We need a six-wheeled planetary rover prototype, so the mobility team can test driving and climbing on our gravel yard before anyone commits to flight hardware. It's one rover a year. This is a premium one-off: working properly comes well before cost. It has to carry 40 kg of instruments, whose frames have M6 feet on a 50 x 100 mm grid. Without them it should weigh under 170 kg. Parked with its wheels straight, it must stand on our 1.4 m square lift platform.

On level ground I want 0.3 m/s. Loaded, it should climb a 20 degree gravel slope, and on a 15 degree side slope it should hold the instruments plumb. We also want to trim its pitch on the move. It should crab up to 40 degrees off its heading. The big goal is a 0.5 m step, so give the team something they can develop climbing moves on. Power is 24 V on board, 400 W, for 0.8 hours. The yard cameras track five marker beacons, which must sit at least 0.9 m above the ground when the rover stands upright. It will meet grit and showers. A button on the rover and a radio command must both stop it and hold it, downhill too. If a wheel drive dies, we tow it home.

We build test vehicles and lab rigs, with our own machining, sheet metal, welding and printing. Around us are firms for casting, forging, moulding, spinning, extrusions, gears, coating and circuit boards, plus the usual catalogue suppliers.

## Design

## What the yard asks of each joint

I budget 150 kg for the rover and 40 kg for the instruments: 190 kg, or 1,864 N. As the worst case I take half of that, 930 N, on one wheel or one end axle.

| Joint | Worst need | Drive, rated / peak |
|---|---|---|
| Wheel | 20° climb: 637 N, plus rolling at 0.15, 263 N; 900 N x 0.18 m / 6 = 27 N m on average, about 37 on the other four wheels when the front axle is light | 36 / 70 N m |
| Steering | braked wheel with a sixth of the weight: 311 N x 0.8 x 0.078 m = 19 N m | 30 / 50 |
| Walking lever | lever level, on a raised half-frame: 930 N x 0.205 m = 191 N m | 190 / 430 |
| Crosswise levelling | 930 N x 0.397 m = 369 N m | 190 / 430 |
| Lengthwise levelling, lever at 35° | 930 N x 0.417 m = 388 N m | 190 / 430 |

A braked wheel under 930 N would need 58 N m to steer, which is over the peak. The wheel drive must therefore roll it round its kingpin.

## Holding the instruments plumb

| Option | Result | Verdict |
|---|---|---|
| Passive rockers | a payload centred 450 mm over the axles moves 116 mm downhill on 15°, and leans | rejected |
| Levelled platform on a rigid chassis | plumb payload, but the chassis still leans | rejected |
| Axles that roll against an upright column | column and payload stay plumb together | chosen |
| Fixed end axles | the pitch hinge alone lifts the front axle 142 mm | rejected |
| End axles on walking levers | hinge and lever lift it about 310 mm | chosen |
| Skid steering | cannot crab | rejected |
| Six steered wheels | crabs | chosen |

A column stands over the middle axle. The front half-frame hangs on it by a driven pitch hinge, the rear one by a free hinge. The middle axle rolls freely within ±30°; the end axles are driven within ±25°. A link rod at each wheel keeps it roughly parallel to the column. The wheel's 78 mm offset takes part of the travel, so 25° at the axle levels about 20° of ground. The treads are zones of a sphere, so a leaning wheel keeps its middle at the same height over the ground.

The control and power boxes cannot be fixed to the column. At 25° the outer ends of their shelves, 480 mm out, would come 203 mm nearer the middle wheels, which stand only about 60 mm below. They ride on a tray that two struts keep parallel to the middle axle.

## A wheelbase that opens before it steers

The lift platform wants short axle pitches; steering wants long ones. Levers of 205 mm swing from -10° to 60° and move each end axle by 213 mm. A guide link behind each lever keeps the axle carrier parallel to its half-frame. The controller allows no steering with a lever right in, and the full 45° from 25° outward.

## One drive for five frame joints

Linear actuators would need their own brackets and strokes at each joint. One rotary unit serves all five: a 60 W motor with a 38:1 self-locking worm turns a size 32 strain wave set of 100:1. Rated torque is 0.18 N m x 38 x 0.45 x 100 x 0.63 = 194 N m.

All seven frame joints share a 30 mm steel shaft in two 6006 bearings, 101 mm between centres. 930 N on one wheel, 475 mm out, twists a half-frame by 442 N m and loads each with 4.4 kN, against a static rating of about 8 kN. If the free pitch hinge also rests on its upper stop, 930 N x 502 / 60 = 7.8 kN there puts about 3.4 kN more on each. That leaves almost no margin, and at 60° of lever 930 N x 562 / 60 = 8.7 kN brings one bearing to 8.3 kN, which leaves none. Larger bearings, or a stop further from the hinge, must be drawn. Spring pins take the drive torque into the cheek, in blind holes, so no grit gets past them to the gear.

## A wheel built round its drive

A 100 W actuator with a 160:1 strain wave gear lies inside a sleeve. The hub runs round the sleeve on two 80 x 100 x 10 bearings, so the gear carries torque only. The wheel's middle lies inboard of both bearings; 930 N puts 1.4 kN on the nearer one. Four screws under the cap join the drive plate to the hub. With them out, the wheel is cut off from its gear, but the plate's short spigot has no play in the hub and could rub on a tow. So the plate comes off too: two of the screws hold a puller's bar in M5 threads in its boss, and the puller's middle screw presses on the gear's shaft. The cap goes back on, and the wheel runs free on its two bearings.

The kingpin stands inside the rim in two 6004 bearings, 38 mm between centres: 930 N x 78 / 38 = 1.9 kN on each.

## Making one rover

Most pieces number one to seven, so casting and moulding tools never pay.

| Family | Material | Process |
|---|---|---|
| Uprights, knuckles, yokes, levers, frame arms, cheeks | 6061-T6 | milled from plate or bar, mostly in two or three set-ups |
| Hubs, sleeves, gear cases, joint covers | 6061-T6 | turned |
| Joint shafts, kingpins | 42CrMo4 | turned, journals ground |
| Link rods, struts, spacers | stainless 303 | turned |
| Drive plates | 7075-T6 | turned, keyway broached |
| Rims, drums, caps | 5052-H32 | spun; one mandrel makes all six of a kind |
| Cleats, boxes, lids, shelves, battery rack | 5052-H32 | laser-cut; folded where needed |
| Axle tubes, mast, tray beam | 6061-T6 | sawn from stock |
| Aerial cover | ASA | printed |
| Nine servo boards | FR4 | four layers, varnished |

Axle tubes are 70 x 3. With 930 N on one wheel, the bare tube beside the hub's spigot sees 930 x 301 mm = 280 N m, or 28 MPa. They are glued and screwed, so no weld softens them.

Actuators, gear sets, bearings, seals, rod ends, connectors, batteries, computer and radio are bought.

## Stopping, power and leads

The stop button, the radio's contact and the computer's watchdog open one relay. It drops the contactor and a separate line that alone feeds the brakes and gate drivers. No motor can feed that line, so all 17 brakes close downhill too.

A hard stop while backing down 20° could rear the loaded rover up. With the front lever at 35°, an estimated 150 N x 0.533 m = 80 N m hold the front axle down. With the centre of mass taken high, at 0.45 m, rearing up takes 1,864 N x 0.45 m = 839 N m per radian off that. Tipping over then needs 80² / (2 x 839) = 3.8 J, which 190 kg carry at 0.2 m/s. The controller therefore backs down slopes at 0.05 m/s at most, with that lever at 35° or more and the column no further back than square to the slope. If the wheels run free for 0.05 s before the brakes bite, they gain (637 - 263) N / 190 kg x 0.05 s = 0.1 m/s, which makes 0.15 m/s. I time the brakes before the first descent.

Two 12 V, 22 Ah lead batteries ride behind the rear axle. At 17 A, I count on 60% of their 528 Wh: 317 Wh / 400 W = 0.8 h.

Wheel and steering leads are tied along the axle tubes, with loops at the pivots. Sealed M16 plugs let a wheel or steering drive come off without opening a box.

## Assembly and service

1. Weld the wheels, tray and mast.
2. Build hub drives and uprights, then hang them in their axles.
3. Join the two bulkheads round the middle axle.
4. Add the rear half, the tray, then the front half.
5. Fit boxes, deck, mast and batteries; lay out the leads, whose inner ends went in before the lids closed; bolt on wheels and caps.

In every frame joint the far bearing is pressed on before a cover closes the shaft's other end. Box lids draw out rearward with their electronics. In the heads, the front servo boards must come off to reach the rear ones.

## Check against the brief

| Target | Verdict |
|---|---|
| One a year | met: no piece needs a casting or moulding tool |
| Under 170 kg | met: 150 kg |
| 1.4 m square, parked | met: about 1,240 x 1,200 mm, rear lever in |
| 40 kg on the M6 grid | met: fourteen holes in an 8 mm deck; 392 N on the outermost, 115 mm beyond the column's screws, bends its 141 mm wing to 30 MPa, against a yield of 276 |
| 0.3 m/s | met: 112°/s x 0.18 m = 0.35 m/s |
| 20° climb | to be tested: the mean torque is 27 of 36 N m, but with 150 N on the front axle the other four wheels need about 37, so their drives' heating must be worked out; grip and the sharing between wheels are open |
| Plumb on 15° | met: about 20° |
| Pitch trim | met; nose-down reach is about 12° with the rear lever plumb, 9° with it at 35° |
| Crab 40° | met: 45° with the levers at 25° or more |
| 0.5 m step | to be tested; the joints lift the front axle about 310 mm, and the body's pitch must give the other 190 mm; balance and joint torques in that pose must be worked out first |
| 24 V, 400 W, 0.8 h | to be tested; 0.79 h leaves no reserve for cold or age, which would take larger batteries and a rack to suit |
| Beacons at 0.9 m | met: the lowest stand at 1.07 m |
| Stop and hold | to be tested; backing down a slope at 0.05 m/s at most, and only once the brakes are timed and a speed limit independent of the controller is added |
| Towing | partly met: with its drive plate drawn off, a dead wheel runs free on its hub bearings; the others can be freed the same way. A towing eye isn't in the model yet and must be added to an axle carrier |
| Grit and showers | seals fitted; to be tested |
| Cost | not costed |

Trade-offs and open points:

- Only the controller enforces the steering limits. The treads pass as close as 12 mm with the levers in. A fault could drive them together, so a separate interlock has to be designed.
- Levelling under the worst load runs above rated torque, so those moves must be short. Past about 50° of lever, the front pitch drive can hold 930 N but not lift it.
- Held obstacle loads may reach an estimated 550 N m, over the gear set's 433 N m repeated limit but under its 841 N m momentary one. Their number must be checked against the maker's allowance, or a larger set drawn.
- The end axles follow twisted ground only at their drives' 5°/s.
- The front axle gets light on a loaded 20° climb, an estimated 150 N. A hard stop while backing down could rear the rover up from about 0.2 m/s, and only the controller's limit of 0.05 m/s guards against it. This is unsolved until a speed limit independent of the controller is added.

design.py (build123d, millimetres) builds the pieces and their assembly, and ends with product, the parts list, where each made piece names the folder of its shop programs. Its other words: bodies: what moves as one, the first standing still; joins: how the copies of a body hold; joints: a tree, each at 0 in the pose drawn; stops: copies that meet at the end of a range; loops: pins that close a linkage; couples: gears, screws, belts and cables; rolls: how it runs on the floor; cables: drawn only; order: each copy with the way it comes from, and how far; show: about six seconds of the product at work; along: threaded on before the wire is fixed; carries: the load of its use; yearly: how many are made in a year; spec: the ratings, loads, sizes and flows of such a product; drives: what moves each axis; tools: tool points with their payload. Part 1 of 4:

FILE: design.py
"""A six-wheeled planetary rover demonstrator with 19 axes, 17 of them driven.

x runs to the rover's left, y rearward, z up. It stands with its crosswise levelling
near the end of the travel: column, mast and wheels lean, axles and tray stay level.
"""
import math
from collections import defaultdict

from build123d import *


ROLL = 21  # axles against the column
WALK_FRONT, WALK_REAR = 0, -10  # levers, outward from plumb

# Ranges, from the straight position
STEER_RANGE, LEVEL_RANGE, FREE_RANGE = 45, 25, 30
FOLD_RANGE = 15  # the free pitch hinge downward
WALK_RANGE = (-10, 60)
# Steering swings a wheel along the rover, so the levers open the wheelbase first. The controller holds an end axle's and the middle axle's steering
# within these limits, and draws a lever in only as the wheels straighten. They keep the treads apart with the free hinge on its lower stop, at every lean:
# by 12 with the wheels straight and the lever right in, and by 20 or more from plumb on. Each degree that the driven hinge folds down costs the front lever two
STEER_LIMITS = ((-10, 0), (0, 10), (10, 20), (20, 35), (25, STEER_RANGE))  # lever, and the steering that it frees
STEER_WALK, RUNNING_WALK = STEER_LIMITS[-1][0], 35  # levers for full steering, and as they stand for driving

# Chassis
TRACK, AXLE_PITCH = 950, {"front": 415, "rear": 500}  # with the levers plumb
KING_IN = 78  # kingpin and wheel pivot, inboard of the wheel's middle
HALF_AXLE = TRACK / 2 - KING_IN
ROD_POST, ROD_EYE = (54, 192), (-22, 178)  # link rod's pivots on the column and on the upright
ROD_L, ROD_PLANE = 321.3, 17
LEAD = 0.5  # lead-in chamfers
FIT, TIGHT = 0.04, 0.03  # off every spigot; off the seats of bushes and pins
GRIP, SLIP = 0.01, 0.02  # one ring of each ball bearing is tight (k6 or M7), and the other slides (g6 or H7)
BUSH_FLANGE, END_PLAY = 2, 0.2  # flanged bushes, and the play at each of them

# Wheel; places along its axis count outboard from its middle
WHEEL_D, RIM_R, RIM_T, RIM_FACE, RIM_EDGE = 360, 171, 3, 85, 30  # RIM_EDGE: latitude of the open side
DRUM_LINE = ((82, 0, 8), (128, 101, 40))
DRUM_MOUTH, DRUM_T = 132, 1.5
HUB_FACE = RIM_FACE - RIM_T - DRUM_T
CLEAT_T, CLEAT_SPAN, CLEAT_SLANT, CLEAT_ROW, CLEATS = 3, 7.7, 18, 19, 12  # angles on the sphere; CLEATS in each of three rows
CLEAT_HANDS = (1, -1, -1)  # front, middle and rear axle
CAP_D, CAP_DOME_R, CAP_H, CAP_T, CAP_SCREW_R = 304, 131, 35, 1, 140
WHEEL_PILOT, WHEEL_BOLT_R, WHEEL_BOLTS = 120, 67, 6

# Hub drive
HUB_BEARING, HUB_BEARINGS_AT = (80, 100, 10), (22, 78)  # 61816
HUB_GRIP = 0.04  # P7, which takes 0.025 of a C3 bearing's play; the hub outgrows the outer rings by 0.0012 a kelvin, and so grips them up to 53 C
HUB_SEAL = (85, 100, 9)
HUB_BACK, HUB_FRONT, HUB_D, HUB_FLANGE_D, HUB_FLANGE_T = 10, 97, 108, 148, 8
SLEEVE_BACK, SLEEVE_WALL_AT, SLEEVE_BORE, SLEEVE_FLANGE_D, SLEEVE_FLANGE_T, SLEEVE_BOLT_R = -20, 82, 73, 96, 28, 42.5
SLEEVE_FRONT = HUB_BEARINGS_AT[1] + HUB_BEARING[2]
GEARHEAD_PILOT, GEARHEAD_BOLT_R, GEARHEAD_SHAFT = 40, 28, 19
RETAINER_T, DRIVE_PLATE_T, DRIVE_BOLT_R, PULLER_R = 3, 5, 55, 14
KNUCKLE_T, KNUCKLE_W, KNUCKLE_ARM_T = 9, 56, 14
SLEEVE_PORT_AT, SLEEVE_SEAT = SLEEVE_BACK + SLEEVE_FLANGE_T / 2, 45.5  # the socket's flat
PORT_D, WIDE_PORT_D, LEAD_D = 10, 14, 7

# M16 hybrid connector of each wheel and steering drive: a socket with a square flange, and an angled plug
SOCKET_D, SOCKET_PITCH, SOCKET_TOP, SOCKET_PORT_D, SOCKET_SPIGOT = 16, 0.75, 13.5, 14, 4
SOCKET_FLANGE_W, SOCKET_FLANGE_T, SOCKET_SCREW_PITCH, SOCKET_THREAD_L = 26, 3.5, 20, 5.3
SOCKET_RING, SOCKET_GROOVE = (16, 1.5), (2.1, 1.15)  # its O-ring, and the groove's width and depth
COUPLING_D, COUPLING_ENDS, ELBOW_D, ELBOW_AT, ELBOW_L = 21, (5, 17), 18, 25, 36

# Steering; heights count from the wheel's axis
UPRIGHT_R, UPRIGHT_W, UPRIGHT_BOTTOM, UPRIGHT_TOP = 40, 72, -38, 36
KING_BEARING, KING_BEARINGS_AT, KING_SEAL = (20, 42, 12), (-30, 8), (25, 42, 7)  # 6004
KING_FOOT, KING_FLANGE_D, KING_FLANGE_T, KING_BOLT_R, KING_RIB_BORE = -48, 54, 8, 20, 24
KING_DOWEL_D, KING_DOWEL_L = 6, 20  # two spring pins on the bolt circle
KING_HEX, KING_HEX_FROM, KING_TOP = 16, 27, 47  # the hexagon that the steering drive turns
KING_HEX_PLAY = 0.15  # off its flats, so that it enters every drive's output and leaves the centring to the bearings
STEER_FLANGE_D, STEER_FLANGE_T, STEER_BOLT_R = 79, 4, 36
CAN_D, CAN_H, CAN_FLANGE_T = 64, 85, 3
CAN_BORES, CAN_STEP_AT = (61, 54), 54
CAN_PORT_AT, CAN_SEAT, CAN_PAD, CAN_PAD_BLEND, CAN_PLUG_DROP = 57, 37, (27, 30), 8, 45  # the socket's pad; its plug points inboard and down
ROD_ARM_T, ROD_ARM_W, ROD_ARM_TIP, ROD_ARM_BOLTS = 20, 56, 16, (32, 36)

# Axle
TUBE_D, TUBE_WALL, TUBE_SCREW_AT = 70, 3, 20
SPIGOT_L, HUB_SPIGOT_L = 40, 66  # the hub's spigot backs the tube where it meets a roll stop
AXLE_BARREL_D, AXLE_BARREL_L = 88, 60
YOKE_L, YOKE_H, YOKE_W, YOKE_ARM_T, YOKE_BACK_T, YOKE_FLANGE_T = 125, 34, 140, 13, 25, 8
YOKE_GAP = UPRIGHT_W + 2 * (BUSH_FLANGE + END_PLAY)
TUBE_L = HALF_AXLE - YOKE_L - AXLE_BARREL_L / 2
TIES_AT, TIE_W, LEAD_RISES = (160, 215), 5, (14, 25)  # the wheel's and the steering's lead lie along the tube, this many degrees over its middle
PIVOT_D, PIVOT_BUSH_D, PIVOT_SHOULDER, PIVOT_SUNK = 12, 16, 25, 9  # ISO 7379 shoulder screw, let into the upright
ROD_D, ROD_SLEEVE_D, ROD_COLLAR_D, ROD_COLLAR_L, ROD_COLLAR_PITCH = 14, 18, 25, 9, 74
ROD_END_L, ROD_END_W = 43, 14  # ISO 12240-4, M10
ROD_SHOULDER, ROD_THREAD_L = ROD_END_L + 11, 26  # room for a jam nut, and to set the length

# Frame joints: one pattern for all seven
GAP, CHEEK_T, CHEEK_R, JOINT_HUB_W = 82, 18, 44, 76
CHEEK_IN, CHEEK_OUT = GAP / 2, GAP / 2 + CHEEK_T
JOINT_BEARING, JOINT_BEARING_AT = (30, 55, 13), 44  # 6006
JOINT_BOLT_R, COVER_D, COVER_T, COVER_SPIGOT = 35, 84, 5, 2
SHAFT_D, SHOULDER_D, SHOULDER_L = 30, 36, 3
SHOULDER_AT, HUB_BORE = JOINT_BEARING_AT + JOINT_BEARING[2], SHAFT_D + 0.05
DOWEL_D, CHEEK_DOWEL_D, DOWEL_L = 8, 6, 16
KEY_W, KEY_H, KEY_SUNK, KEY_OVER, HUB_KEY_L = 8, 7, 4, 3.3, 70  # DIN 6885
SENSOR_D, SENSOR_H = 54, 22
POST_L = CHEEK_IN - ROD_PLANE - ROD_END_W / 2

# Frame drives: a worm gearmotor and a strain wave gear set of size 32; places count from the cheek's face
WAVE_RATIO, WAVE_D, WAVE_PILOT, WAVE_STEP, WAVE_RING_W, WAVE_BOLT_R = 100, 110, 90, 2, 14, 50
CUP_D, CUP_BOSS_D, CUP_BORE, CUP_BOSS_T, CUP_BOLT_R, CUP_BOLTS = 81, 52, 26, 3.2, 20, 8
CUP_AT, CUP_FLANGE_T, CASE_FLOOR, CASE_T, CASE_FOOT_D = 11, 8, 6.5, 39, 94
DOWEL_SUNK = DOWEL_L - CASE_FLOOR + 0.5  # depth of the spring pins' blind holes in a cheek
CASE_COVER_AT, CASE_COVER_T, CASE_COVER_H, CASE_COVER_WALL = CASE_T + WAVE_RING_W, 5, 9, 4.5
GENERATOR_BORE, GENERATOR_L = 14, 20
WORM_SHAFT_END = 0.5 - CASE_COVER_H - GENERATOR_L  # from the gearmotor's mounting face
WORM_PILOT, WORM_BOLT_R, WORM_SHAFT_D, WORM_BOX_R, WORM_BOX_W = 26, 19, 20, 27, 44
WORM_OFFSET, WORM_HOUSING, WORM_PLUG_AT = 26, (32, 22, 28), -6  # the worm's housing: across, and its ends below and above the axis
WORM_MOTOR_D, WORM_ENDS = 42, (36, 102, 122, 134)  # the ends of the motor's flange, the motor, its brake and its encoder

# Half-frame; places are (inward from the end axle, height over it)
WALK_AT, LEVER_L = 295, 205
LEVER_HUB_R, LEVER_EYE_R, LEVER_EYE_W, LEVER_NECK = 30, 20, 46, 58
LEVER_PIN_D, LEVER_BUSH_D, LEVER_BUSH_L = 20, 24, 33
PITCH_AT = (116, 170)  # pitch hinges, from the middle axle
ARM_HUB_R, ARM_HALF, ARM_NOSE_R, ARM_SLOTS = 32, 28, 22, {"front": ((34, 150),), "rear": ((34, 126), (136, 228))}
ARM_BOLTS, ARM_BOLT_SLOPE = ((-42, 13), (-42, -13), (-80, 0)), 24  # from the guide link's pin
GUIDE_AT, GUIDE_T, GUIDE_EYE_R, GUIDE_W, FORK_DEPTH = (76, 288), 16, 13, 18, 40
BRIDGE_W, BRIDGE_BOTTOM, BRIDGE_TOP, BRIDGE_TAIL_W, BRIDGE_TAIL_TOP = 124, 70, 111, 70, 94
BRIDGE_BOLTS = [(s * 51, h) for s in (1, -1) for h in (80, 101)]
BRIDGE_DOWELS = [(x, (BRIDGE_BOTTOM + BRIDGE_TOP) / 2) for x, _ in BRIDGE_BOLTS[::2]]
HORN_GAP, HORN_R = 84, 13
HEAD_FRONT, HEAD_BACK, HEAD_TOP, HEAD_PLATE_T, HEAD_W = -58, 70, 440, 6, 270
HEAD_SCREWS, HEAD_FLOOR_AT = (-36, 48), WALK_AT + LEVER_HUB_R + 1.5
HEAD_SEAM = 0.5  # round the head's folded floor, filled with sealant
BADGE_W, BADGE_BOTTOM, PANEL_T, BADGE_SCREWS = 160, 298, 3, (334, 414)
NODE_W, NODE_H, NODE_AT, NODE_SCREW_PITCH = 114, 110, 385, 60  # plate for a stack of servo boards
BOARD, BOARD_T, BOARD_HOLES, BOARD_FOOT, BOARD_RISER, BOARDS = (78, 104), 1.6, (70, 96), 8, 28, 3
MOTOR_SOCKET, SENSOR_SOCKET, SUPPLY_SOCKET, BUS_SOCKETS = (22, -45), (19, 45), (0, -45), ((0, 45), (0, 33))  # on a servo board
SOCKET_H = 13  # with its plug
ENTRY_AT, ENTRY, ENTRY_WINDOW, ENTRY_SCREWS = (12, 390), (96, 68, 6), (78, 44), (64, 58)  # cable entry on each cheek
ENTRY_HOLES = ((30, 12), (30, -12), (0, 12), (0, -12), (-30, 0))
CAPACITOR_AT, CAPACITOR_D, CAPACITOR_L, BOOT_L = (-114, -20), 50, 118, 12
HEAD_GLANDS = ((-20, -30), (20, -30))
RADIO, RADIO_AT, RADIO_TILT, RADIO_BOLT_PITCH = (190, 85, 36), (-14, 96), 17, 100
RADIO_T, RADIO_FOOT, RADIO_BOLTS, RADIO_BACK = 5, 32, ((-28, -27), (28, -27)), 88

# Battery rack, behind the rear axle's carrier
BATTERY, BATTERY_PITCH, TERMINALS, MAT_T = (181, 77, 167), 181.5, ((-72, 25), (72, 25)), 3.5
RACK_AT, RACK_T, RACK_W, RACK_LIP, RACK_WALL = 46, 4, 464, 26, BATTERY[1] / 2 + 6
STRAP_W, STRAP_FOOT, STRAP_TAB, STRAP_SPLAY, STRAP_BOLT_PITCH = 28, 26, (50, 20), 7, 436

# Middle column
DECK_AT, DECK_T, DECK_FRONT, DECK_BACK, DECK_WINGS, DECK_WAIST, DECK_W = 337, 8, -165, 192, 390, 200, 260
DECK_SCREW_AT, DECK_PORT_AT, DECK_PORT_D, DECK_NOTCH = 60, (92, 150), 34, (64, 164)
PAYLOAD_HOLES, PAYLOAD_AT = [*[(x, y) for x in (75, 125, 175) for y in (-50, -150)], (25, -150)], -100  # M6 on each wing
LIFTING_HOLE = (80, 20)  # M10 on each side, for eye bolts that are put in to lift the rover
BULKHEAD_W, PITCH_CHEEK_BOLTS, PITCH_CHEEK_DOWELS = 152, (130, 218), (146, 202)
STOP_D, STOP_POST_D, ROLL_POST_SUNK, ROLL_STOP_X, PITCH_STOP_R = 24, 16, 4, 55, 72
ROLL_STOP_Z = ((TUBE_D + STOP_D) / 2 + ROLL_STOP_X * math.sin(math.radians(FREE_RANGE))) / math.cos(math.radians(FREE_RANGE))
INERTIAL, INERTIAL_AT, INERTIAL_BOLT_PITCH = (70, 60, 45), (135, -105), 50

# Tray; places count from its pivot
TRAY_AT, TRAY_PIN_D, TRAY_BUSH_D, TRAY_HUB_D = 245, 20, 24, 36
TRAY_HUB_L = GAP - 2 * (BUSH_FLANGE + END_PLAY)
BEAM_L, BEAM_H, BEAM_W, BEAM_WALL, BEAM_FRONT, BEAM_MITRE = 940, 50, 30, 3, 5, 40
BEAM_BACK = BEAM_FRONT + BEAM_W
STRUT_AT, COLLAR_D, COLLAR_L, BEAM_BUSH_D = 150, 86, 24, 18
STRUT_PLANE = BEAM_BACK + POST_L + ROD_END_W / 2
SHELF_AT, SHELF_W, SHELF_L, SHELF_T, SHELF_RIB = 335, 290, 135, 3, (32, 20)
SHELF_TOP = BEAM_H / 2 + SHELF_T
BOX_W, BOX_T, BOX_FRONT, BOX_MOUNT_H = 245, 2, 8, 12
LID_PLAY, LID_SEAL = 1, (16, 1.5)  # foam tape round a box, under its lid
BOX_MOUNTS = [(s * 95, y) for s in (1, -1) for y in (52, 88)]
POWER_BOX, POWER_LID = (168, 120), (62, 170)  # height and depth; the lid's depth and back
CONTROL_BOX, CONTROL_LID = (245, 120), (24, 132)
BUTTONS = [(-68, 22), (-68, -20), (-16, 22), (16, 22), (-16, -20), (16, -20), (0, -62), (72, 22), (72, -20), (72, -62)]
BUTTON_D, STOP_BUTTON_AT, PLUGS_AT, PLUG_D = 16, (-78, 62), ((-5, 62), (52, 72)), 22
LAMPS, LAMP_D = [(x, 54) for x in (-68, -16, 16, 72)], 8
CHARGE_PLUG_AT = (78, -42)
RETURN_BAR, RETURN_BAR_AT, RETURN_BAR_SCREWS = (20, 130, 18), 22, (-51, -17, 17, 51)  # inside the power lid's outer side
HEAT_SINK, HEAT_SINK_BASE, FINS, FIN_T = (36, 156, 30), 4, 10, 3  # outside it, on the same screws
MAIN_SWITCH_AT = (80, 12)  # in the power lid's back
CONTROL_UNITS = {"Motion computer": ((-58, -10), (100, 170, 80))}  # place on the lid and size
POWER_UNITS = {"Fuse block": ((76, -48), (36, 56, 45)), "Contactor": ((22, -50), (56, 50, 70)), "Branch fuses": ((-44, 22), (130, 40, 40)), "Stop relay": ((42, 17), (32, 50, 70)),
               "Converter": ((-84, -50), (62, 50, 40)), "Precharge unit": ((-30, -50), (36, 44, 32))}
CONTROL_NODE_AT = (58, -30)
LID_PORTS = {"control": [(96 - 26 * k, y) for y, count in ((74, 4), (100, 7), (48, 2)) for k in range(count)], "power": [(-98 + 27 * k, 22) for k in range(8)]}  # in the back, and in the top

# Mast
MAST_W, MAST_WALL, MAST_Y, MAST_TOP, MAST_WINDOW, MAST_PORTS = 45, 3, -50, 1070, (28, 16), (425, 1020)
MAST_DRAIN_D, MAST_DRAIN_AT = 5, 7  # in the back wall, just above the foot's weld
CAMERA_AT = MAST_TOP - 20
FOOT_W, FOOT_T, FOOT_BOLT_PITCH = 92, 8, 72
MAST_FROM = DECK_AT + DECK_T + FOOT_T
CROSS_AT, CROSS_R, CROSS_ARM_W, CROSS_ARM_L, CROSS_COLLAR_W, CROSS_COLLAR_L = 878, 230, 20, 225, 50, 44
CROSS_PORT_AT, CROSS_ARM_WALL, CROSS_COLLAR_WALL = 172, 2, 2.4
BEACON_D, BEACON_H, BEACON_CAP, BEACON_STUD_L = 42, 114, (30, 12), 32
TOP_BEACON_H, TOP_BEACON_NECK = 108, (34, 8)
BEACON_OUTLET_AT = 13  # an arm beacon's lead leaves its base this far inboard of the stud
HOLLOW_STUD = (12, 1.5, 8)  # the mast beacon's lead leaves through its stud: thread, pitch and bore
AERIAL_W, AERIAL_H, AERIAL_WALL, AERIAL_SCREW_PITCH, AERIAL_PORT_AT = 96, 100, 2.5, 80, 40

# Standard parts
PITCHES = {3: 0.5, 4: 0.7, 5: 0.8, 6: 1, 8: 1.25, 10: 1.5}
CLEAR = {3: 3.4, 4: 4.5, 5: 5.5, 6: 6.6, 8: 9, 10: 11}
SOCKET_HEADS = {3: (5.5, 2.5), 4: (7, 3), 5: (8.5, 4), 6: (10, 5), 8: (13, 6), 10: (16, 8)}
BUTTON_HEADS = {4: (7.6, 2.2, 2.5), 5: (9.5, 2.75, 3), 6: (10.5, 3.3, 4), 8: (14, 4.4, 5), 10: (17.5, 5.5, 6)}
NUTS = {4: (7, 3.2, 5), 5: (8, 4.7, 6.2), 8: (13, 6.8, 9.2), 10: (16, 8.4, 11.4)}  # with nylon inserts
TAPPING_PILOT, TAPPING_CLEAR, CLINCH_HOLE, GLAND_D = 2.7, 4, 6.4, 16

X, Y, Z = Vector(1, 0, 0), Vector(0, 1, 0), Vector(0, 0, 1)
UP = (Align.CENTER, Align.CENTER, Align.MIN)
DOWN = (Align.CENTER, Align.CENTER, Align.MAX)


# ---------------------------------------------------------------- sketches and features

def sin(degrees):
    return math.sin(math.radians(degrees))


def cos(degrees):
    return math.cos(math.radians(degrees))


def polar(r, degrees, centre=(0, 0)):
    return (centre[0] + r * cos(degrees), centre[1] + r * sin(degrees))


def circle_of(r, count=4, start=45):
    return [polar(r, start + k * 360 / count) for k in range(count)]


def corners_of(w, h):
    return [(a * w / 2, b * h / 2) for a in (1, -1) for b in (1, -1)]


def face_at(point, normal, x=None):
    """A place whose Z is the outward normal of a face."""
    normal = Vector(normal)
    return Plane(origin=point, z_dir=normal, x_dir=x if x is not None else (Y if abs(normal.X) > 0.9 else X)).location


def rounded_line(*corners, close=False):
    """Straights through (x, y) or (x, y, corner radius)."""
    points, spans = [Vector(c[0], c[1]) for c in corners], []
    for k, (p, c) in enumerate(zip(points, corners)):
        if len(c) < 3:
            spans.append((p, None, p))
            continue
        back, on = (points[k - 1] - p).normalized(), (points[(k + 1) % len(points)] - p).normalized()
        half = back.get_angle(on) / 2
        leg = c[2] * cos(half) / sin(half)
        spans.append((p + back * leg, p + (back + on).normalized() * (c[2] / sin(half) - c[2]), p + on * leg))
    edges = []
    for k, (start, middle, end) in enumerate(spans):
        if middle is not None:
            edges.append(Edge.make_three_point_arc(start, middle, end))
        following = spans[(k + 1) % len(spans)][0]
        if (close or k + 1 < len(spans)) and (following - end).length > 1e-6:
            edges.append(Edge.make_line(end, following))
    return Wire(edges)


def upward(wire):
    face = Face(wire)
    return face if face.normal_at().Z > 0 else -face


def outline(*corners):
    return upward(rounded_line(*corners, close=True))


def belt(*circles):
    """The outline that a belt takes anticlockwise round circles (x, y, r); a negative r is a hollow."""
    runs = []
    for a, b in zip(circles, circles[1:] + circles[:1]):
        span = math.dist(a[:2], b[:2])
        out = math.degrees(math.atan2(b[1] - a[1], b[0] - a[0]) - math.acos((a[2] - b[2]) / span))
        runs.append((polar(a[2], out, a), polar(b[2], out, b), out))
    edges = []
    for c, before, run in zip(circles, runs[-1:] + runs, runs):
        sweep = (run[2] - before[2]) % 360 - (360 if c[2] < 0 else 0)
        edges += [Edge.make_three_point_arc(before[1], polar(c[2], before[2] + sweep / 2, c), run[0]), Edge.make_line(run[0], run[1])]
    return upward(Wire(edges))


def mirrored(*half):
    """The right half of an outline, followed by its left half."""
    return (*half, *[(-c[0], *c[1:]) for c in half[::-1] if c[0]])


def turned(*corners):
    """Half the section of a round piece through (r, z) or (r, z, chamfer)."""
    points = []
    for k, c in enumerate(corners):
        p = Vector(c[0], c[1])
        beside = [Vector(*corners[j % len(corners)][:2]) for j in (k - 1, k + 1)]
        points += [p + (q - p).normalized() * c[2] for q in beside] if len(c) > 2 else [p]
    return Plane.XZ * outline(*[(p.X, p.Y) for p in points])


def strip(line, t):
    """The section of sheet that lies to the right of a line."""
    ends = [(line.position_at(u), line.tangent_at(u).cross(Z) * t) for u in (0, 1)]
    other = []
    for edge in line.order_edges():
        a, m, b = [edge.position_at(u) + edge.tangent_at(u).cross(Z) * t for u in (0, 0.5, 1)]
        other.append(Edge.make_line(a, b) if edge.geom_type == GeomType.LINE else Edge.make_three_point_arc(a, m, b))
    return upward(Wire([*line.edges(), *other, *[Edge.make_line(p, p + d) for p, d in ends]]))


def bore(d, depth):
    Cylinder(d / 2, depth, align=DOWN, mode=Mode.SUBTRACT)


def seat(d, depth):
    """A fitting bore with its lead-in."""
    bore(d, depth)
    Cone(d / 2, d / 2 + LEAD, LEAD, align=DOWN, mode=Mode.SUBTRACT)


def tapped(d, depth):
    """A blind thread over its deeper tap drill."""
    bore(d, depth)
    bore(round(d - PITCHES[d] + 0.01, 1), depth + 3 * PITCHES[d])


def holes(points, z, d, depth):
    with Locations(*[(x, y, z) for x, y in points]):
        bore(d, depth)


def keyway(bore_d, w, over, z0, z1):
    with Locations((0, 0, z0)):
        Box(bore_d / 2 + over, w, z1 - z0, align=(Align.MIN, Align.CENTER, Align.MIN), mode=Mode.SUBTRACT)


def hub_keyways():
    """Two, opposite each other, through a frame joint's hub."""
    Box(SHAFT_D + 2 * KEY_OVER, KEY_W, GAP, mode=Mode.SUBTRACT)


def through_seat(d, z0, z1, at=(0, 0)):
    with Locations(face_at((*at, z1), Z), face_at((*at, z0), -Z)):
        seat(d, z1 - z0)


def hexagon(across, z0, z1, mode=Mode.ADD, start=0):
    extrude(outline(*circle_of(across / 2 / cos(30), 6, start)).moved(Pos(0, 0, z0)), z1 - z0, mode=mode)


def socket_screws():
    return corners_of(SOCKET_SCREW_PITCH, SOCKET_SCREW_PITCH)


def socket_port(face, wall):
    """The holes in a drive socket's flat seat; its four threads are blind, so that only the O-ring has to seal."""
    with Locations(face):
        bore(SOCKET_PORT_D, wall)
        with Locations(*socket_screws()):
            tapped(3, SOCKET_THREAD_L)


def king_dowels():
    """They take the steering's torque from the kingpin into the knuckle."""
    return circle_of(KING_BOLT_R, 2, 0)


def joint_dowels():
    """Coiled spring pins take a drive's torque into its cheek; they bear drilled holes (H12) that are 0.1 out of line."""
    return circle_of(JOINT_BOLT_R, 4, 0)


def joint_seat(at, drive_side=None):
    """A cheek's 6006 seat and its flange holes; those of the hollow spring pins are blind, so that the greased gear case is closed."""
    through_seat(JOINT_BEARING[1] + SLIP, 0, CHEEK_T, at)
    with Locations(at):
        holes(circle_of(JOINT_BOLT_R), CHEEK_T, 6, CHEEK_T)
        if drive_side:
            with Locations(*[face_at((x, y, CHEEK_T if drive_side == Z else 0), drive_side) for x, y in joint_dowels()]):
                bore(DOWEL_D, DOWEL_SUNK)


def pan(w, h, depth):
    """A sheet with four sides folded up; its corner seams are filled with seam sealer before it is painted."""
    t, a, b = BOX_T, w / 2 - BOX_T, h / 2 - BOX_T
    for plane, half, across in ((Plane.XZ, a, b), (Plane.YZ, b, a)):
        extrude(plane * strip(rounded_line((-half, depth), (-half, t, t), (half, t, t), (half, depth)), t), across - t, both=True)
    with Locations(*[(s * (a + t / 2), 0, 3 * t) for s in (1, -1)]):
        Box(t, 2 * b - 0.6, depth - 3 * t, align=UP)
    with Locations(*[(0, s * (b + t / 2), 3 * t) for s in (1, -1)]):
        Box(2 * a - 0.6, t, depth - 3 * t, align=UP)


# ---------------------------------------------------------------- wheel

def rim_line():
    """Inside of the rim, from its flat outboard face to the open side."""
    corner, inside, depth = 2 * RIM_T, RIM_R - RIM_T, RIM_FACE - RIM_T
    latitude = math.degrees(math.asin((depth - corner) / (inside - corner)))
    flat_end = (inside - corner) * cos(latitude)
    with BuildLine() as line:
        face = Line((WHEEL_PILOT / 2 + 0.1, 0), (flat_end, 0))
        shoulder = JernArc(face @ 1, face % 1, corner, 90 - latitude)
        JernArc(shoulder @ 1, shoulder % 1, inside, latitude + RIM_EDGE)
    return line.wire()


def make_rim():
    with BuildPart() as rim:
        revolve(Plane.XZ * strip(rim_line(), RIM_T), Axis.Z)
        holes(circle_of(WHEEL_BOLT_R, WHEEL_BOLTS, 0), 0, CLEAR[6], RIM_T)
        holes(circle_of(CAP_SCREW_R, WHEEL_BOLTS, 0), 0, TAPPING_PILOT, RIM_T)
    return rim.part


def drum_line():
    """Inside of the drum; its lip lies against the rim's edge."""
    lip_end = polar(DRUM_T, RIM_EDGE + 90, polar(RIM_R, RIM_EDGE, (0, HUB_FACE)))
    mouth = lip_end[1] - (lip_end[0] - DRUM_MOUTH) * sin(RIM_EDGE) / cos(RIM_EDGE)
    return rounded_line((WHEEL_PILOT / 2 + 0.1, 0), *DRUM_LINE, (DRUM_MOUTH, mouth, 8), lip_end)


def make_drum():
    with BuildPart() as drum:
        revolve(Plane.XZ * strip(drum_line(), DRUM_T), Axis.Z)
        holes(circle_of(WHEEL_BOLT_R, WHEEL_BOLTS, 0), 0, CLEAR[6], DRUM_T)
    return drum.part


def make_cleat():
    """It stands on a great circle of the rim, so that one shape fits all three rows."""
    tip = CLEAT_SPAN - 0.8
    with BuildPart() as cleat:
        with BuildSketch():
            with BuildLine():
                foot = CenterArc((0, 0), RIM_R, -CLEAT_SPAN, 2 * CLEAT_SPAN)
                crest = CenterArc((0, 0), WHEEL_D / 2, -tip, 2 * tip)
                Line(foot @ 0, crest @ 0)
                Line(foot @ 1, crest @ 1)
            make_face()
        extrude(amount=CLEAT_T / 2, both=True)
    return cleat.part


def cap_line():
    """Inside of the cap, from its crown to its brim."""
    rise, blend = CAP_H - CAP_T, 8
    slope = 2 * math.degrees(math.atan(rise / (CAP_DOME_R + 4)))
    with BuildLine() as line:
        dome = JernArc((0, 0), (1, 0), rise / (1 - cos(slope)) - blend, slope)
        root = JernArc(dome @ 1, dome % 1, blend, -slope)
        Line(root @ 1, (CAP_D / 2, rise))
    return line.wire()


def make_cap():
    with BuildPart() as cap:
        revolve(Plane.XZ * strip(cap_line(), CAP_T), Axis.Z)
        holes(circle_of(CAP_SCREW_R, WHEEL_BOLTS, 0), CAP_H - CAP_T, TAPPING_CLEAR, CAP_T)
    return cap.part


# ---------------------------------------------------------------- hub drive

def make_hub():
    """The shell that runs round the drive sleeve on two 61816 bearings, whose outer rings are shrunk in."""
    seat_r, rib_r, pilot_r = (HUB_BEARING[1] - HUB_GRIP) / 2, HUB_BEARING[1] / 2 - 3, WHEEL_PILOT / 2
    rib_from, rib_to, face = HUB_BEARINGS_AT[0] + HUB_BEARING[2], HUB_BEARINGS_AT[1], HUB_FACE
    with BuildPart() as hub:
        revolve(turned((seat_r, HUB_BACK, 1), (HUB_D / 2, HUB_BACK, LEAD), (HUB_D / 2, face - HUB_FLANGE_T), (HUB_FLANGE_D / 2, face - HUB_FLANGE_T, LEAD),
                       (HUB_FLANGE_D / 2, face, LEAD), (pilot_r, face), (pilot_r, HUB_FRONT, 1), (seat_r, HUB_FRONT, LEAD),
                       (seat_r, rib_to), (rib_r, rib_to), (rib_r, rib_from), (seat_r, rib_from)), Axis.Z)
        holes(circle_of(WHEEL_BOLT_R, WHEEL_BOLTS, 0), face, 6, HUB_FLANGE_T)
        with Locations((0, 0, HUB_FRONT)), PolarLocations(DRIVE_BOLT_R, 4, 45):
            tapped(5, 13)
    return hub.part


def sleeve_socket_face():
    return face_at((SLEEVE_SEAT, 0, SLEEVE_PORT_AT), X)


def make_drive_sleeve():
    """It houses the wheel gearmotor and carries the hub's bearings and seal."""
    flange_to, journal_r = SLEEVE_BACK + SLEEVE_FLANGE_T, (HUB_BEARING[0] - FIT) / 2
    with BuildPart() as sleeve:
        revolve(turned((SLEEVE_BORE / 2, SLEEVE_BACK, LEAD), (SLEEVE_FLANGE_D / 2, SLEEVE_BACK, LEAD), (SLEEVE_FLANGE_D / 2, flange_to, LEAD), (HUB_SEAL[0] / 2, flange_to),
                       (HUB_SEAL[0] / 2, HUB_BEARINGS_AT[0], LEAD), (journal_r, HUB_BEARINGS_AT[0]), (journal_r, SLEEVE_FRONT, LEAD), (GEARHEAD_PILOT / 2, SLEEVE_FRONT),
                       (GEARHEAD_PILOT / 2, SLEEVE_WALL_AT, LEAD), (SLEEVE_BORE / 2, SLEEVE_WALL_AT)), Axis.Z)
        holes(circle_of(GEARHEAD_BOLT_R), SLEEVE_FRONT, CLEAR[5], SLEEVE_FRONT - SLEEVE_WALL_AT)
        with Locations(face_at((0, 0, SLEEVE_BACK), -Z)), PolarLocations(SLEEVE_BOLT_R, 4, 45):
            tapped(5, 9)
        with Locations(sleeve_socket_face()):
            Box(SLEEVE_FLANGE_D, SLEEVE_FLANGE_D, SLEEVE_FLANGE_D / 2 - SLEEVE_SEAT, align=UP, mode=Mode.SUBTRACT)
        socket_port(sleeve_socket_face(), SLEEVE_SEAT)
    return sleeve.part


def make_retainer():
    """It holds the outer bearing's inner ring on the sleeve."""
    with BuildPart() as retainer:
        Cylinder(HUB_SEAL[0] / 2, RETAINER_T, align=UP)
        holes([(0, 0)], RETAINER_T, GEARHEAD_PILOT, RETAINER_T)
        holes(circle_of(GEARHEAD_BOLT_R), RETAINER_T, CLEAR[5], RETAINER_T)
    return retainer.part


def make_drive_plate():
    spigot_r, boss_r, boss, shaft_r = (HUB_BEARING[1] - FIT) / 2, 18.5, -10, GEARHEAD_SHAFT / 2
    with BuildPart() as plate:
        revolve(turned((shaft_r, boss, LEAD), (boss_r, boss, LEAD), (boss_r, -0.8), (spigot_r, -0.8, 0.3), (spigot_r, 0), (WHEEL_PILOT / 2 - 0.1, 0),
                       (WHEEL_PILOT / 2 - 0.1, DRIVE_PLATE_T, LEAD), (shaft_r, DRIVE_PLATE_T)), Axis.Z)
        keyway(GEARHEAD_SHAFT, 6, 2.8, boss, DRIVE_PLATE_T)  # DIN 6885
        holes(circle_of(DRIVE_BOLT_R), DRIVE_PLATE_T, CLEAR[5], DRIVE_PLATE_T)
        with Locations((0, 0, DRIVE_PLATE_T)), PolarLocations(PULLER_R, 2, 90):
            tapped(5, 8)  # for a puller, which draws the plate off before a tow; blind, so that no grit gets through
    return plate.part


def make_knuckle():
    """The angle under the kingpin that carries the drive sleeve."""
    back, bottom, r = SLEEVE_BACK - KNUCKLE_T, KING_FOOT - KNUCKLE_ARM_T, KNUCKLE_W / 2
    with BuildPart() as knuckle:
        with BuildSketch(Plane.YZ.offset(back)):
            add(belt((0, 0, SLEEVE_FLANGE_D / 2), (-r, bottom + 2, 2), (r, bottom + 2, 2)))
        extrude(amount=KNUCKLE_T)
        with BuildSketch(Plane.XY.offset(bottom)):
            with Locations((-KING_IN, 0)):
                Circle(r)
                Rectangle(KING_IN + back, KNUCKLE_W, align=(Align.MIN, Align.CENTER))
        extrude(amount=KNUCKLE_ARM_T)
        with BuildSketch(Plane.YZ.offset(SLEEVE_BACK)):
            Circle((SLEEVE_BORE - FIT) / 2)
        extrude(amount=3)
        with Locations(*[face_at((SLEEVE_BACK, y, z), X) for y, z in circle_of(SLEEVE_BOLT_R)]):
            bore(CLEAR[5], KNUCKLE_T)
        holes([(-KING_IN, 0)], KING_FOOT, KING_BEARING[0], KNUCKLE_ARM_T)
        holes([(x - KING_IN, y) for x, y in circle_of(KING_BOLT_R)], KING_FOOT, CLEAR[5], KNUCKLE_ARM_T)
        holes([(x - KING_IN, y) for x, y in king_dowels()], KING_FOOT, KING_DOWEL_D, KNUCKLE_ARM_T)
    return knuckle.part


# ---------------------------------------------------------------- steering

def make_upright():
    """It leans in the yoke and holds the kingpin in two 6004 bearings."""
    side, rib_from, rib_to = UPRIGHT_W / 2, KING_BEARINGS_AT[0] + KING_BEARING[2], KING_BEARINGS_AT[1]
    with BuildPart() as upright:
        with BuildSketch(Plane.XY.offset(UPRIGHT_BOTTOM)):
            add(outline((UPRIGHT_R, -side, 28), (UPRIGHT_R, side, 28), (-UPRIGHT_R, side, 8), (-UPRIGHT_R, -side, 8)))
        extrude(amount=UPRIGHT_TOP - UPRIGHT_BOTTOM)
        for end, normal, depth in ((UPRIGHT_TOP, Z, UPRIGHT_TOP - rib_to), (UPRIGHT_BOTTOM, -Z, rib_from - UPRIGHT_BOTTOM)):
            with Locations(face_at((0, 0, end), normal)):
                seat(KING_BEARING[1] - GRIP, depth)
                bore(KING_BEARING[1] - 6, depth + 1)
        with Locations((0, 0, UPRIGHT_TOP)):
            bore(KING_RIB_BORE, UPRIGHT_TOP - UPRIGHT_BOTTOM)
            with PolarLocations(STEER_BOLT_R, 4, 45):
                tapped(4, 9)
        with Locations(*[face_at((0, s * side, 0), Y * s) for s in (1, -1)]):
            seat(PIVOT_D, PIVOT_SUNK)
            bore(10, side)
        with Locations(*[face_at((-UPRIGHT_R, y, z), -X) for y, z in corners_of(*ROD_ARM_BOLTS)]):
            tapped(6, 12)
    return upright.part


def kingpin_section():
    r, flange_to, thread_from = KING_BEARING[0] / 2, KING_FOOT + KING_FLANGE_T, KING_BEARINGS_AT[1] + KING_BEARING[2]
    return turned((0, KING_FOOT - 4), (r - FIT / 2, KING_FOOT - 4, LEAD), (r - FIT / 2, KING_FOOT), (KING_FLANGE_D / 2, KING_FOOT, LEAD), (KING_FLANGE_D / 2, flange_to, LEAD),
                  (KING_SEAL[0] / 2, flange_to), (KING_SEAL[0] / 2, KING_BEARINGS_AT[0], LEAD), (r - SLIP / 2, KING_BEARINGS_AT[0]),
                  (r - SLIP / 2, thread_from - 2), (r - 0.8, thread_from - 2), (r - 0.8, thread_from), (r, thread_from),
                  (r, KING_HEX_FROM - 1), (r - 1, KING_HEX_FROM), (r - 1, KING_TOP, 1.5), (0, KING_TOP))


def make_kingpin():
    """An M20 x 1 locknut draws its bearings together, and its hexagon stands in the steering drive's hollow output."""
    with BuildPart() as kingpin:
        revolve(kingpin_section(), Axis.Z)
        with BuildSketch(Plane.XY.offset(KING_HEX_FROM)):
            Circle(KING_HEX)
            RegularPolygon((KING_HEX - KING_HEX_PLAY) / 2, 6, major_radius=False, rotation=30, mode=Mode.SUBTRACT)
        extrude(amount=KING_TOP - KING_HEX_FROM, mode=Mode.SUBTRACT)
        holes(circle_of(KING_BOLT_R), KING_FOOT + KING_FLANGE_T, 5, KING_FLANGE_T)
        holes(king_dowels(), KING_FOOT + KING_FLANGE_T, KING_DOWEL_D, KING_FLANGE_T)
    return kingpin.part


def can_section():
    r, wide, narrow = CAN_D / 2, CAN_BORES[0] / 2, CAN_BORES[1] / 2
    return turned((wide, 0, LEAD), (STEER_FLANGE_D / 2, 0), (STEER_FLANGE_D / 2, CAN_FLANGE_T), (r, CAN_FLANGE_T), (r, CAN_H, 4), (0, CAN_H),
                  (0, CAN_H - 3), (narrow, CAN_H - 3), (narrow, CAN_STEP_AT), (wide, CAN_STEP_AT))


def can_socket_face():
    return face_at((0, CAN_SEAT, CAN_PORT_AT), Y)


def make_steering_can():
    """A flat pad beside the brake seats the socket, and the slack of the drive's leads lies in the ring round the brake."""
    with BuildPart() as can:
        revolve(can_section(), Axis.Z)
        with BuildSketch(Plane.XY.offset(CAN_PORT_AT)) as pad:
            Circle(CAN_D / 2)
            Rectangle(CAN_PAD[0], CAN_SEAT, align=(Align.CENTER, Align.MIN))
            fillet(pad.vertices().group_by(Axis.Y)[-2], CAN_PAD_BLEND)
            Circle(CAN_BORES[0] / 2 + 1, mode=Mode.SUBTRACT)
        extrude(amount=CAN_PAD[1] / 2, both=True)
        holes(circle_of(STEER_BOLT_R), CAN_FLANGE_T, CLEAR[4], CAN_FLANGE_T)
        socket_port(can_socket_face(), CAN_SEAT)
    return can.part


def make_rod_arm():
    """It rises from the upright to the link rod."""
    foot, tip, eye, over = ROD_ARM_W / 2, ROD_ARM_TIP / 2, ROD_EYE[1], -UPRIGHT_R - ROD_EYE[0]
    with BuildPart() as arm:
        with BuildSketch():
            add(outline(*mirrored((foot, -30, 8), (foot, 55, 40), (tip, eye - 26, 40), (tip, eye + 20))))
            add(belt((0, 58, 13), (0, 100, 7)), mode=Mode.SUBTRACT)
        extrude(amount=2 * ROD_ARM_T, both=True)
        with BuildSketch(Plane.YZ):
            add(belt((-38, 2, 2), (122, -14, -14), (eye, over, 12), (136, -20, 40), (-38, ROD_ARM_T - 2, 2)))
        extrude(amount=ROD_ARM_W, both=True, mode=Mode.INTERSECT)
        holes(corners_of(*ROD_ARM_BOLTS), ROD_ARM_T, CLEAR[6], ROD_ARM_T)
        with Locations(face_at((tip, eye, over), X)):
            bore(10, ROD_ARM_TIP)
    return arm.part


# ---------------------------------------------------------------- axle

def tube_screw_holes(x, d, depth):
    with Locations(*[face_at((x, 0, s * TUBE_D / 2), Z * s) for s in (1, -1)]):
        bore(d, depth)


def make_yoke():
    """The wide fork at the end of an axle tube; its round heels clear the drum at full lean and full lock."""
    back, inner, outer = YOKE_FLANGE_T - YOKE_L, YOKE_GAP / 2, YOKE_GAP / 2 + YOKE_ARM_T
    plan = mirrored((YOKE_W / 2, back, 12), (YOKE_W / 2, back + YOKE_BACK_T, 10), (outer, -30, 40), (outer, YOKE_H), (inner, YOKE_H),
                    (inner, -50, 30), (inner + 14, YOKE_BACK_T - YOKE_L, 12))
    with BuildPart() as yoke:
        extrude(outline(*[(c[1], c[0], *c[2:]) for c in plan]), YOKE_H / 2, both=True)
        with BuildSketch(Plane.XZ):
            Circle(YOKE_H / 2)
            Rectangle(YOKE_L, YOKE_H, align=(Align.MAX, Align.CENTER))
        extrude(amount=YOKE_W, both=True, mode=Mode.INTERSECT)
        with Locations(face_at((-YOKE_L, 0, 0), X)):
            Cylinder(TUBE_D / 2, YOKE_FLANGE_T, align=UP)
            Cylinder(TUBE_D / 2 - TUBE_WALL - 0.1, SPIGOT_L, align=DOWN)
        with Locations(face_at((-YOKE_L - SPIGOT_L, 0, 0), -X)):
            bore(48, SPIGOT_L - 4)
        with Locations(face_at((0, outer, 0), Y)):
            bore(PIVOT_BUSH_D - TIGHT, 2 * outer)
        tube_screw_holes(-YOKE_L - TUBE_SCREW_AT, 6, 14)
    return yoke.part


def make_axle_tube():
    with BuildPart() as tube:
        with BuildSketch(Plane.YZ):
            Circle(TUBE_D / 2)
            Circle(TUBE_D / 2 - TUBE_WALL, mode=Mode.SUBTRACT)
        extrude(amount=TUBE_L)
        for x in (TUBE_SCREW_AT, TUBE_L - TUBE_SCREW_AT):
            tube_screw_holes(x, CLEAR[6], 6)
    return tube.part


def make_axle_hub():
    """The middle of an axle, keyed on the roll shaft."""
    barrel, end, spigot_r, hollow_r = AXLE_BARREL_L / 2, AXLE_BARREL_L / 2 + HUB_SPIGOT_L, TUBE_D / 2 - TUBE_WALL - 0.1, 24
    half = [(0, barrel + 4), (hollow_r, barrel + 4), (hollow_r, end, LEAD), (spigot_r, end, 1), (spigot_r, barrel), (AXLE_BARREL_D / 2, barrel, 2)]
    with BuildPart() as hub:
        revolve(Rot(0, 90, 0) * turned(*half, *[(c[0], -c[1], *c[2:]) for c in half[::-1]]), Axis.X)
        Box(2 * end, JOINT_HUB_W, AXLE_BARREL_D + 2, mode=Mode.INTERSECT)
        with Locations(*[face_at((0, s * JOINT_HUB_W / 2, 0), Y * s) for s in (1, -1)]):
            seat(HUB_BORE, JOINT_HUB_W)
        with Locations(face_at((0, 0, 0), Y, Z)):
            hub_keyways()
        for s in (1, -1):
            tube_screw_holes(s * (barrel + TUBE_SCREW_AT), 6, 14)
    return hub.part


def threaded_end(shoulder):
    """An M10 end for a rod end, from its shoulder outward."""
    return [(ROD_D / 2, shoulder, LEAD), (3.9, shoulder), (3.9, shoulder + 3.15), (5, shoulder + 3.15), (5, shoulder + ROD_THREAD_L, 1), (0, shoulder + ROD_THREAD_L)]


def make_link_rod():
    near, far = (ROD_COLLAR_PITCH - ROD_COLLAR_L) / 2, (ROD_COLLAR_PITCH + ROD_COLLAR_L) / 2
    half = [(ROD_SLEEVE_D / 2, near), (ROD_COLLAR_D / 2, near), (ROD_COLLAR_D / 2, far, 1), (ROD_D / 2, far), *threaded_end(ROD_L / 2 - ROD_SHOULDER)]
    with BuildPart() as rod:
        revolve(turned(*half, *[(c[0], -c[1], *c[2:]) for c in half[::-1]]), Axis.Z)
    return rod.part


def make_tray_strut():
    half = threaded_end(TRAY_AT / 2 - ROD_SHOULDER)
    with BuildPart() as strut:
        revolve(turned(*half, *[(c[0], -c[1], *c[2:]) for c in half[::-1]]), Axis.Z)
    return strut.part


def make_rod_post():
    """It stands a rod end off its plate."""
    with BuildPart() as post:
        revolve(turned((5.1, 0), (10, 0), (10, POST_L - 8), (7, POST_L), (5.1, POST_L)), Axis.Z)
    return post.part


def make_strut_collar():
    """It takes a tray strut's lower end."""
    boss = STRUT_PLANE - ROD_END_W / 2
    with BuildPart() as collar:
        extrude(belt((0, 0, COLLAR_D / 2), (8, boss - 4, 4), (-8, boss - 4, 4)), COLLAR_L / 2, both=True)
        through_seat(TUBE_D + 0.3, -COLLAR_L / 2, COLLAR_L / 2)
        with Locations(face_at((0, boss, 0), Y)):
            bore(10, boss - 25)
        with Locations(face_at((0, -COLLAR_D / 2, 0), -Y)):
            bore(6, 12)
    return collar.part


# ---------------------------------------------------------------- frame joints

def key_seats(count):
    return [Rot(0, 0, 180 * k) * face_at((SHAFT_D / 2 - KEY_SUNK, 0, 0), X, Z) for k in range(count)]


def shaft_keyways(count):
    half = (HUB_KEY_L - KEY_W) / 2
    with Locations(*key_seats(count)):
        add(Solid.extrude(belt((-half, 0, KEY_W / 2), (half, 0, KEY_W / 2)), Z * KEY_H), mode=Mode.SUBTRACT)


def journal():
    """A shaft from the hole for the potentiometer's spindle to its shoulder."""
    r = (SHAFT_D + GRIP) / 2
    return [(0, 14 - SHOULDER_AT), (3, 14 - SHOULDER_AT), (3, -SHOULDER_AT), (r, -SHOULDER_AT, 1), (r, SHOULDER_AT), (SHOULDER_D / 2, SHOULDER_AT)]


def cup_bolts():
    return circle_of(CUP_BOLT_R, CUP_BOLTS, 0)

def make_drive_shaft():
    """The flexspline is bolted to its flange, round a pilot."""
    face, pilot_r = CHEEK_OUT + CUP_AT, (CUP_BORE - FIT) / 2
    with BuildPart() as shaft:
        revolve(turned(*journal(), (SHOULDER_D / 2, face - CUP_FLANGE_T), (CUP_BOSS_D / 2, face - CUP_FLANGE_T, LEAD), (CUP_BOSS_D / 2, face, LEAD),
                       (pilot_r, face), (pilot_r, face + 3, LEAD), (0, face + 3)), Axis.Z)
        holes(cup_bolts(), face, 8, face - SHOULDER_AT)
        shaft_keyways(2)
    return shaft.part


def make_hinge_shaft():
    end = SHOULDER_AT + SHOULDER_L
    with BuildPart() as shaft:
        revolve(turned(*journal(), (SHOULDER_D / 2, end, LEAD), (0, end)), Axis.Z)
        shaft_keyways(1)
    return shaft.part


def make_spacer_ring():
    length, inside = JOINT_BEARING_AT - JOINT_HUB_W / 2, SHAFT_D / 2 + 0.1
    with BuildPart() as ring:
        revolve(turned((inside, 0), (18.5, 0), (18.5, length, 0.3), (inside, length, 0.3)), Axis.Z)
    return ring.part


def cover_section(hole_r, floor=0):
    spigot_r = (JOINT_BEARING[1] - FIT) / 2
    return turned((hole_r, floor), (23, floor), (23, -COVER_SPIGOT), (spigot_r, -COVER_SPIGOT, LEAD), (spigot_r, 0), (COVER_D / 2, 0), (COVER_D / 2, COVER_T, 1), (hole_r, COVER_T))


def make_sensor_cover():
    """It holds a bearing's outer ring, shimmed to 0.05 of end play, and the potentiometer by its M10 x 0.75 bush."""
    with BuildPart() as cover:
        revolve(cover_section(5), Axis.Z)
        holes(circle_of(JOINT_BOLT_R), COVER_T, CLEAR[6], COVER_T)
    return cover.part


def make_blind_cover():
    with BuildPart() as cover:
        revolve(cover_section(0, SHOULDER_L - 1), Axis.Z)
        holes(circle_of(JOINT_BOLT_R), COVER_T, CLEAR[6], COVER_T)
    return cover.part


def make_stop_post(sunk=0):
    """A roll stop's post is sunk into both bulkheads, and so lines up their bearing seats."""
    with BuildPart() as post:
        revolve(turned((0, -sunk), (STOP_POST_D / 2, -sunk, LEAD), (STOP_POST_D / 2, GAP + sunk, LEAD), (0, GAP + sunk)), Axis.Z)
        with Locations((0, 0, GAP + sunk), face_at((0, 0, -sunk), -Z)):
            tapped(8, 15 + sunk)
    return post.part


# ---------------------------------------------------------------- frame drive

def ring_bolts():
    """Ten of the circular spline's twelve holes; the other two lie under the motor."""
    return circle_of(WAVE_BOLT_R, 12, 180)[:10]


def make_gear_case():
    """Centred on a cheek by its spigot and then pinned, it holds the bearing's outer ring and carries the circular spline."""
    spigot_r, foot_r, room_r, pilot_r = (JOINT_BEARING[1] - FIT) / 2, CASE_FOOT_D / 2, CUP_D / 2 + 3, WAVE_PILOT / 2
    with BuildPart() as case:
        revolve(turned((24.5, -COVER_SPIGOT), (spigot_r, -COVER_SPIGOT, LEAD), (spigot_r, 0), (foot_r, 0, LEAD), (foot_r, CASE_T - 23), (WAVE_D / 2, CASE_T - 15), (WAVE_D / 2, CASE_T),
                       (pilot_r, CASE_T, LEAD), (pilot_r, CASE_T - WAVE_STEP - 0.5), (room_r, CASE_T - WAVE_STEP - 0.5), (room_r, CASE_FLOOR),
                       (CUP_BOSS_D / 2 + 1, CASE_FLOOR), (CUP_BOSS_D / 2 + 1, 2), (24.5, 2)), Axis.Z)
        holes(circle_of(JOINT_BOLT_R), CASE_FLOOR, CLEAR[6], CASE_FLOOR)
        holes(joint_dowels(), CASE_FLOOR, DOWEL_D, CASE_FLOOR)
        with Locations(*[(x, y, CASE_T) for x, y in ring_bolts()]):
            tapped(5, 12)
    return case.part


def make_gear_cover():
    """It is centred on the circular spline and carries the worm gearmotor."""
    pilot_r, step, inside = WAVE_PILOT / 2, WAVE_STEP + 0.2, CASE_COVER_H - CASE_COVER_WALL
    with BuildPart() as cover:
        revolve(turned((WORM_PILOT / 2, inside), (pilot_r - 7, inside), (pilot_r - 7, step), (pilot_r, step), (pilot_r, 0, LEAD), (WAVE_D / 2, 0), (WAVE_D / 2, CASE_COVER_T, 1),
                       (pilot_r - 1, CASE_COVER_T), (pilot_r - 1, CASE_COVER_H, 1), (WORM_PILOT / 2, CASE_COVER_H)), Axis.Z)
        holes([*ring_bolts(), *circle_of(WORM_BOLT_R)], CASE_COVER_H, CLEAR[5], CASE_COVER_H)
    return cover.part


# ---------------------------------------------------------------- axle carrier, lever and half-frame

def make_front_cheek():
    side = BRIDGE_W / 2 - 8
    with BuildPart() as cheek:
        with BuildSketch():
            add(belt((0, 0, CHEEK_R), (side, BRIDGE_BOTTOM + 4, 8), (side, BRIDGE_TOP - 6, 8), (-side, BRIDGE_TOP - 6, 8), (-side, BRIDGE_BOTTOM + 4, 8)))
        extrude(amount=CHEEK_T)
        with BuildSketch(Plane.XY.offset(CHEEK_T)):
            add(outline(*mirrored((34, 52, 7), (36, BRIDGE_TOP - 8, 7))))
        extrude(amount=-10, mode=Mode.SUBTRACT)
        joint_seat((0, 0))
        holes(BRIDGE_BOLTS, CHEEK_T, CLEAR[8], CHEEK_T)
        holes(BRIDGE_DOWELS, CHEEK_T, CHEEK_DOWEL_D + SLIP, CHEEK_T)
    return cheek.part


def make_horn_cheek():
    """The carrier's inner cheek; its horns take the link rods, and the lever leans back between them."""
    slot = HORN_GAP / 2
    right = [(BRIDGE_W / 2, BRIDGE_BOTTOM + 12, 10), (*ROD_POST, HORN_R), (slot - 8, BRIDGE_BOTTOM + 4, -8)]
    with BuildPart() as cheek:
        extrude(belt(*mirrored((0, 0, CHEEK_R), *right)), CHEEK_T)
        joint_seat((0, 0), drive_side=-Z)
        holes(BRIDGE_BOLTS, CHEEK_T, CLEAR[8], CHEEK_T)
        holes(BRIDGE_DOWELS, CHEEK_T, CHEEK_DOWEL_D + SLIP, CHEEK_T)
        holes(mirrored(ROD_POST), CHEEK_T, 10, CHEEK_T)
    return cheek.part


def make_bridge():
    """It joins the carrier's cheeks, and hangs on the guide link and, by two bushes set wide apart, on the lever's pin."""
    side, tail, end = BRIDGE_W / 2, BRIDGE_TAIL_W / 2, GUIDE_AT[0] + 14
    wide, narrow = LEVER_EYE_W / 2 + BUSH_FLANGE + END_PLAY, GUIDE_T / 2 + 0.3
    with BuildPart() as bridge:
        with BuildSketch(Plane.XY.offset(BRIDGE_BOTTOM)):
            add(outline(*mirrored((side, -CHEEK_IN, 3), (side, CHEEK_IN, 3), (tail, CHEEK_IN, 7), (tail, end, 6), (narrow, end), (narrow, 60), (wide, 60, 7), (wide, -30, 7))))
        extrude(amount=BRIDGE_TOP - BRIDGE_BOTTOM)
        with Locations((0, CHEEK_IN, BRIDGE_TAIL_TOP)):
            Box(BRIDGE_W, end, BRIDGE_TOP, align=(Align.CENTER, Align.MIN, Align.MIN), mode=Mode.SUBTRACT)
        with Locations(face_at((side, 0, WALK_AT - LEVER_L), X)):
            bore(LEVER_BUSH_D - TIGHT, BRIDGE_W)
        with Locations(face_at((tail, GUIDE_AT[0], GUIDE_AT[1] - LEVER_L), X)):
            bore(PIVOT_D - TIGHT, BRIDGE_TAIL_W)
        with Locations(*[face_at((x, s * CHEEK_IN, z), Y * s) for x, z in BRIDGE_BOLTS for s in (1, -1)]):
            tapped(8, 15)
        with Locations(*[face_at((x, s * CHEEK_IN, z), Y * s) for x, z in BRIDGE_DOWELS for s in (1, -1)]):
            bore(CHEEK_DOWEL_D - TIGHT, DOWEL_L / 2 + 1)
    return bridge.part


def make_lever():
    """The walking lever, an I-beam with a plain front."""
    half = JOINT_HUB_W / 2
    with BuildPart() as lever:
        extrude(belt((0, 0, LEVER_HUB_R), (LEVER_L, 0, LEVER_EYE_R)), half, both=True)
        for s in (1, -1):
            with BuildSketch(Plane.XY.offset(s * half)):
                add(belt((50, 0, 20), (LEVER_L - LEVER_NECK - 24, 0, 16)))
            extrude(amount=-s * (half - 5), mode=Mode.SUBTRACT)
            with Locations(face_at((LEVER_L, 0, s * half), Z * s)):
                bore(2 * LEVER_NECK, half - LEVER_EYE_W / 2)
        through_seat(HUB_BORE, -half, half)
        hub_keyways()
        through_seat(LEVER_PIN_D - TIGHT, -LEVER_EYE_W / 2, LEVER_EYE_W / 2, (LEVER_L, 0))
    return lever.part


def make_guide_link():
    """With the lever it makes a parallelogram that keeps the carrier upright."""
    waist = 30 + GUIDE_W / 2
    with BuildPart() as link:
        extrude(belt((0, 0, GUIDE_EYE_R), (40, -waist, -30), (LEVER_L - 40, -waist, -30), (LEVER_L, 0, GUIDE_EYE_R), (LEVER_L - 40, waist, -30), (40, waist, -30)), GUIDE_T / 2, both=True)
        for x in (0, LEVER_L):
            through_seat(PIVOT_BUSH_D - TIGHT, -GUIDE_T / 2, GUIDE_T / 2, (x, 0))
    return link.part


def arm_line(half):
    """A frame arm's length from its pitch hinge to the guide link's pin, and its rise."""
    run, rise = AXLE_PITCH[half] - PITCH_AT[0] - GUIDE_AT[0], GUIDE_AT[1] - PITCH_AT[1]
    return math.hypot(run, rise), math.degrees(math.atan2(rise, run))
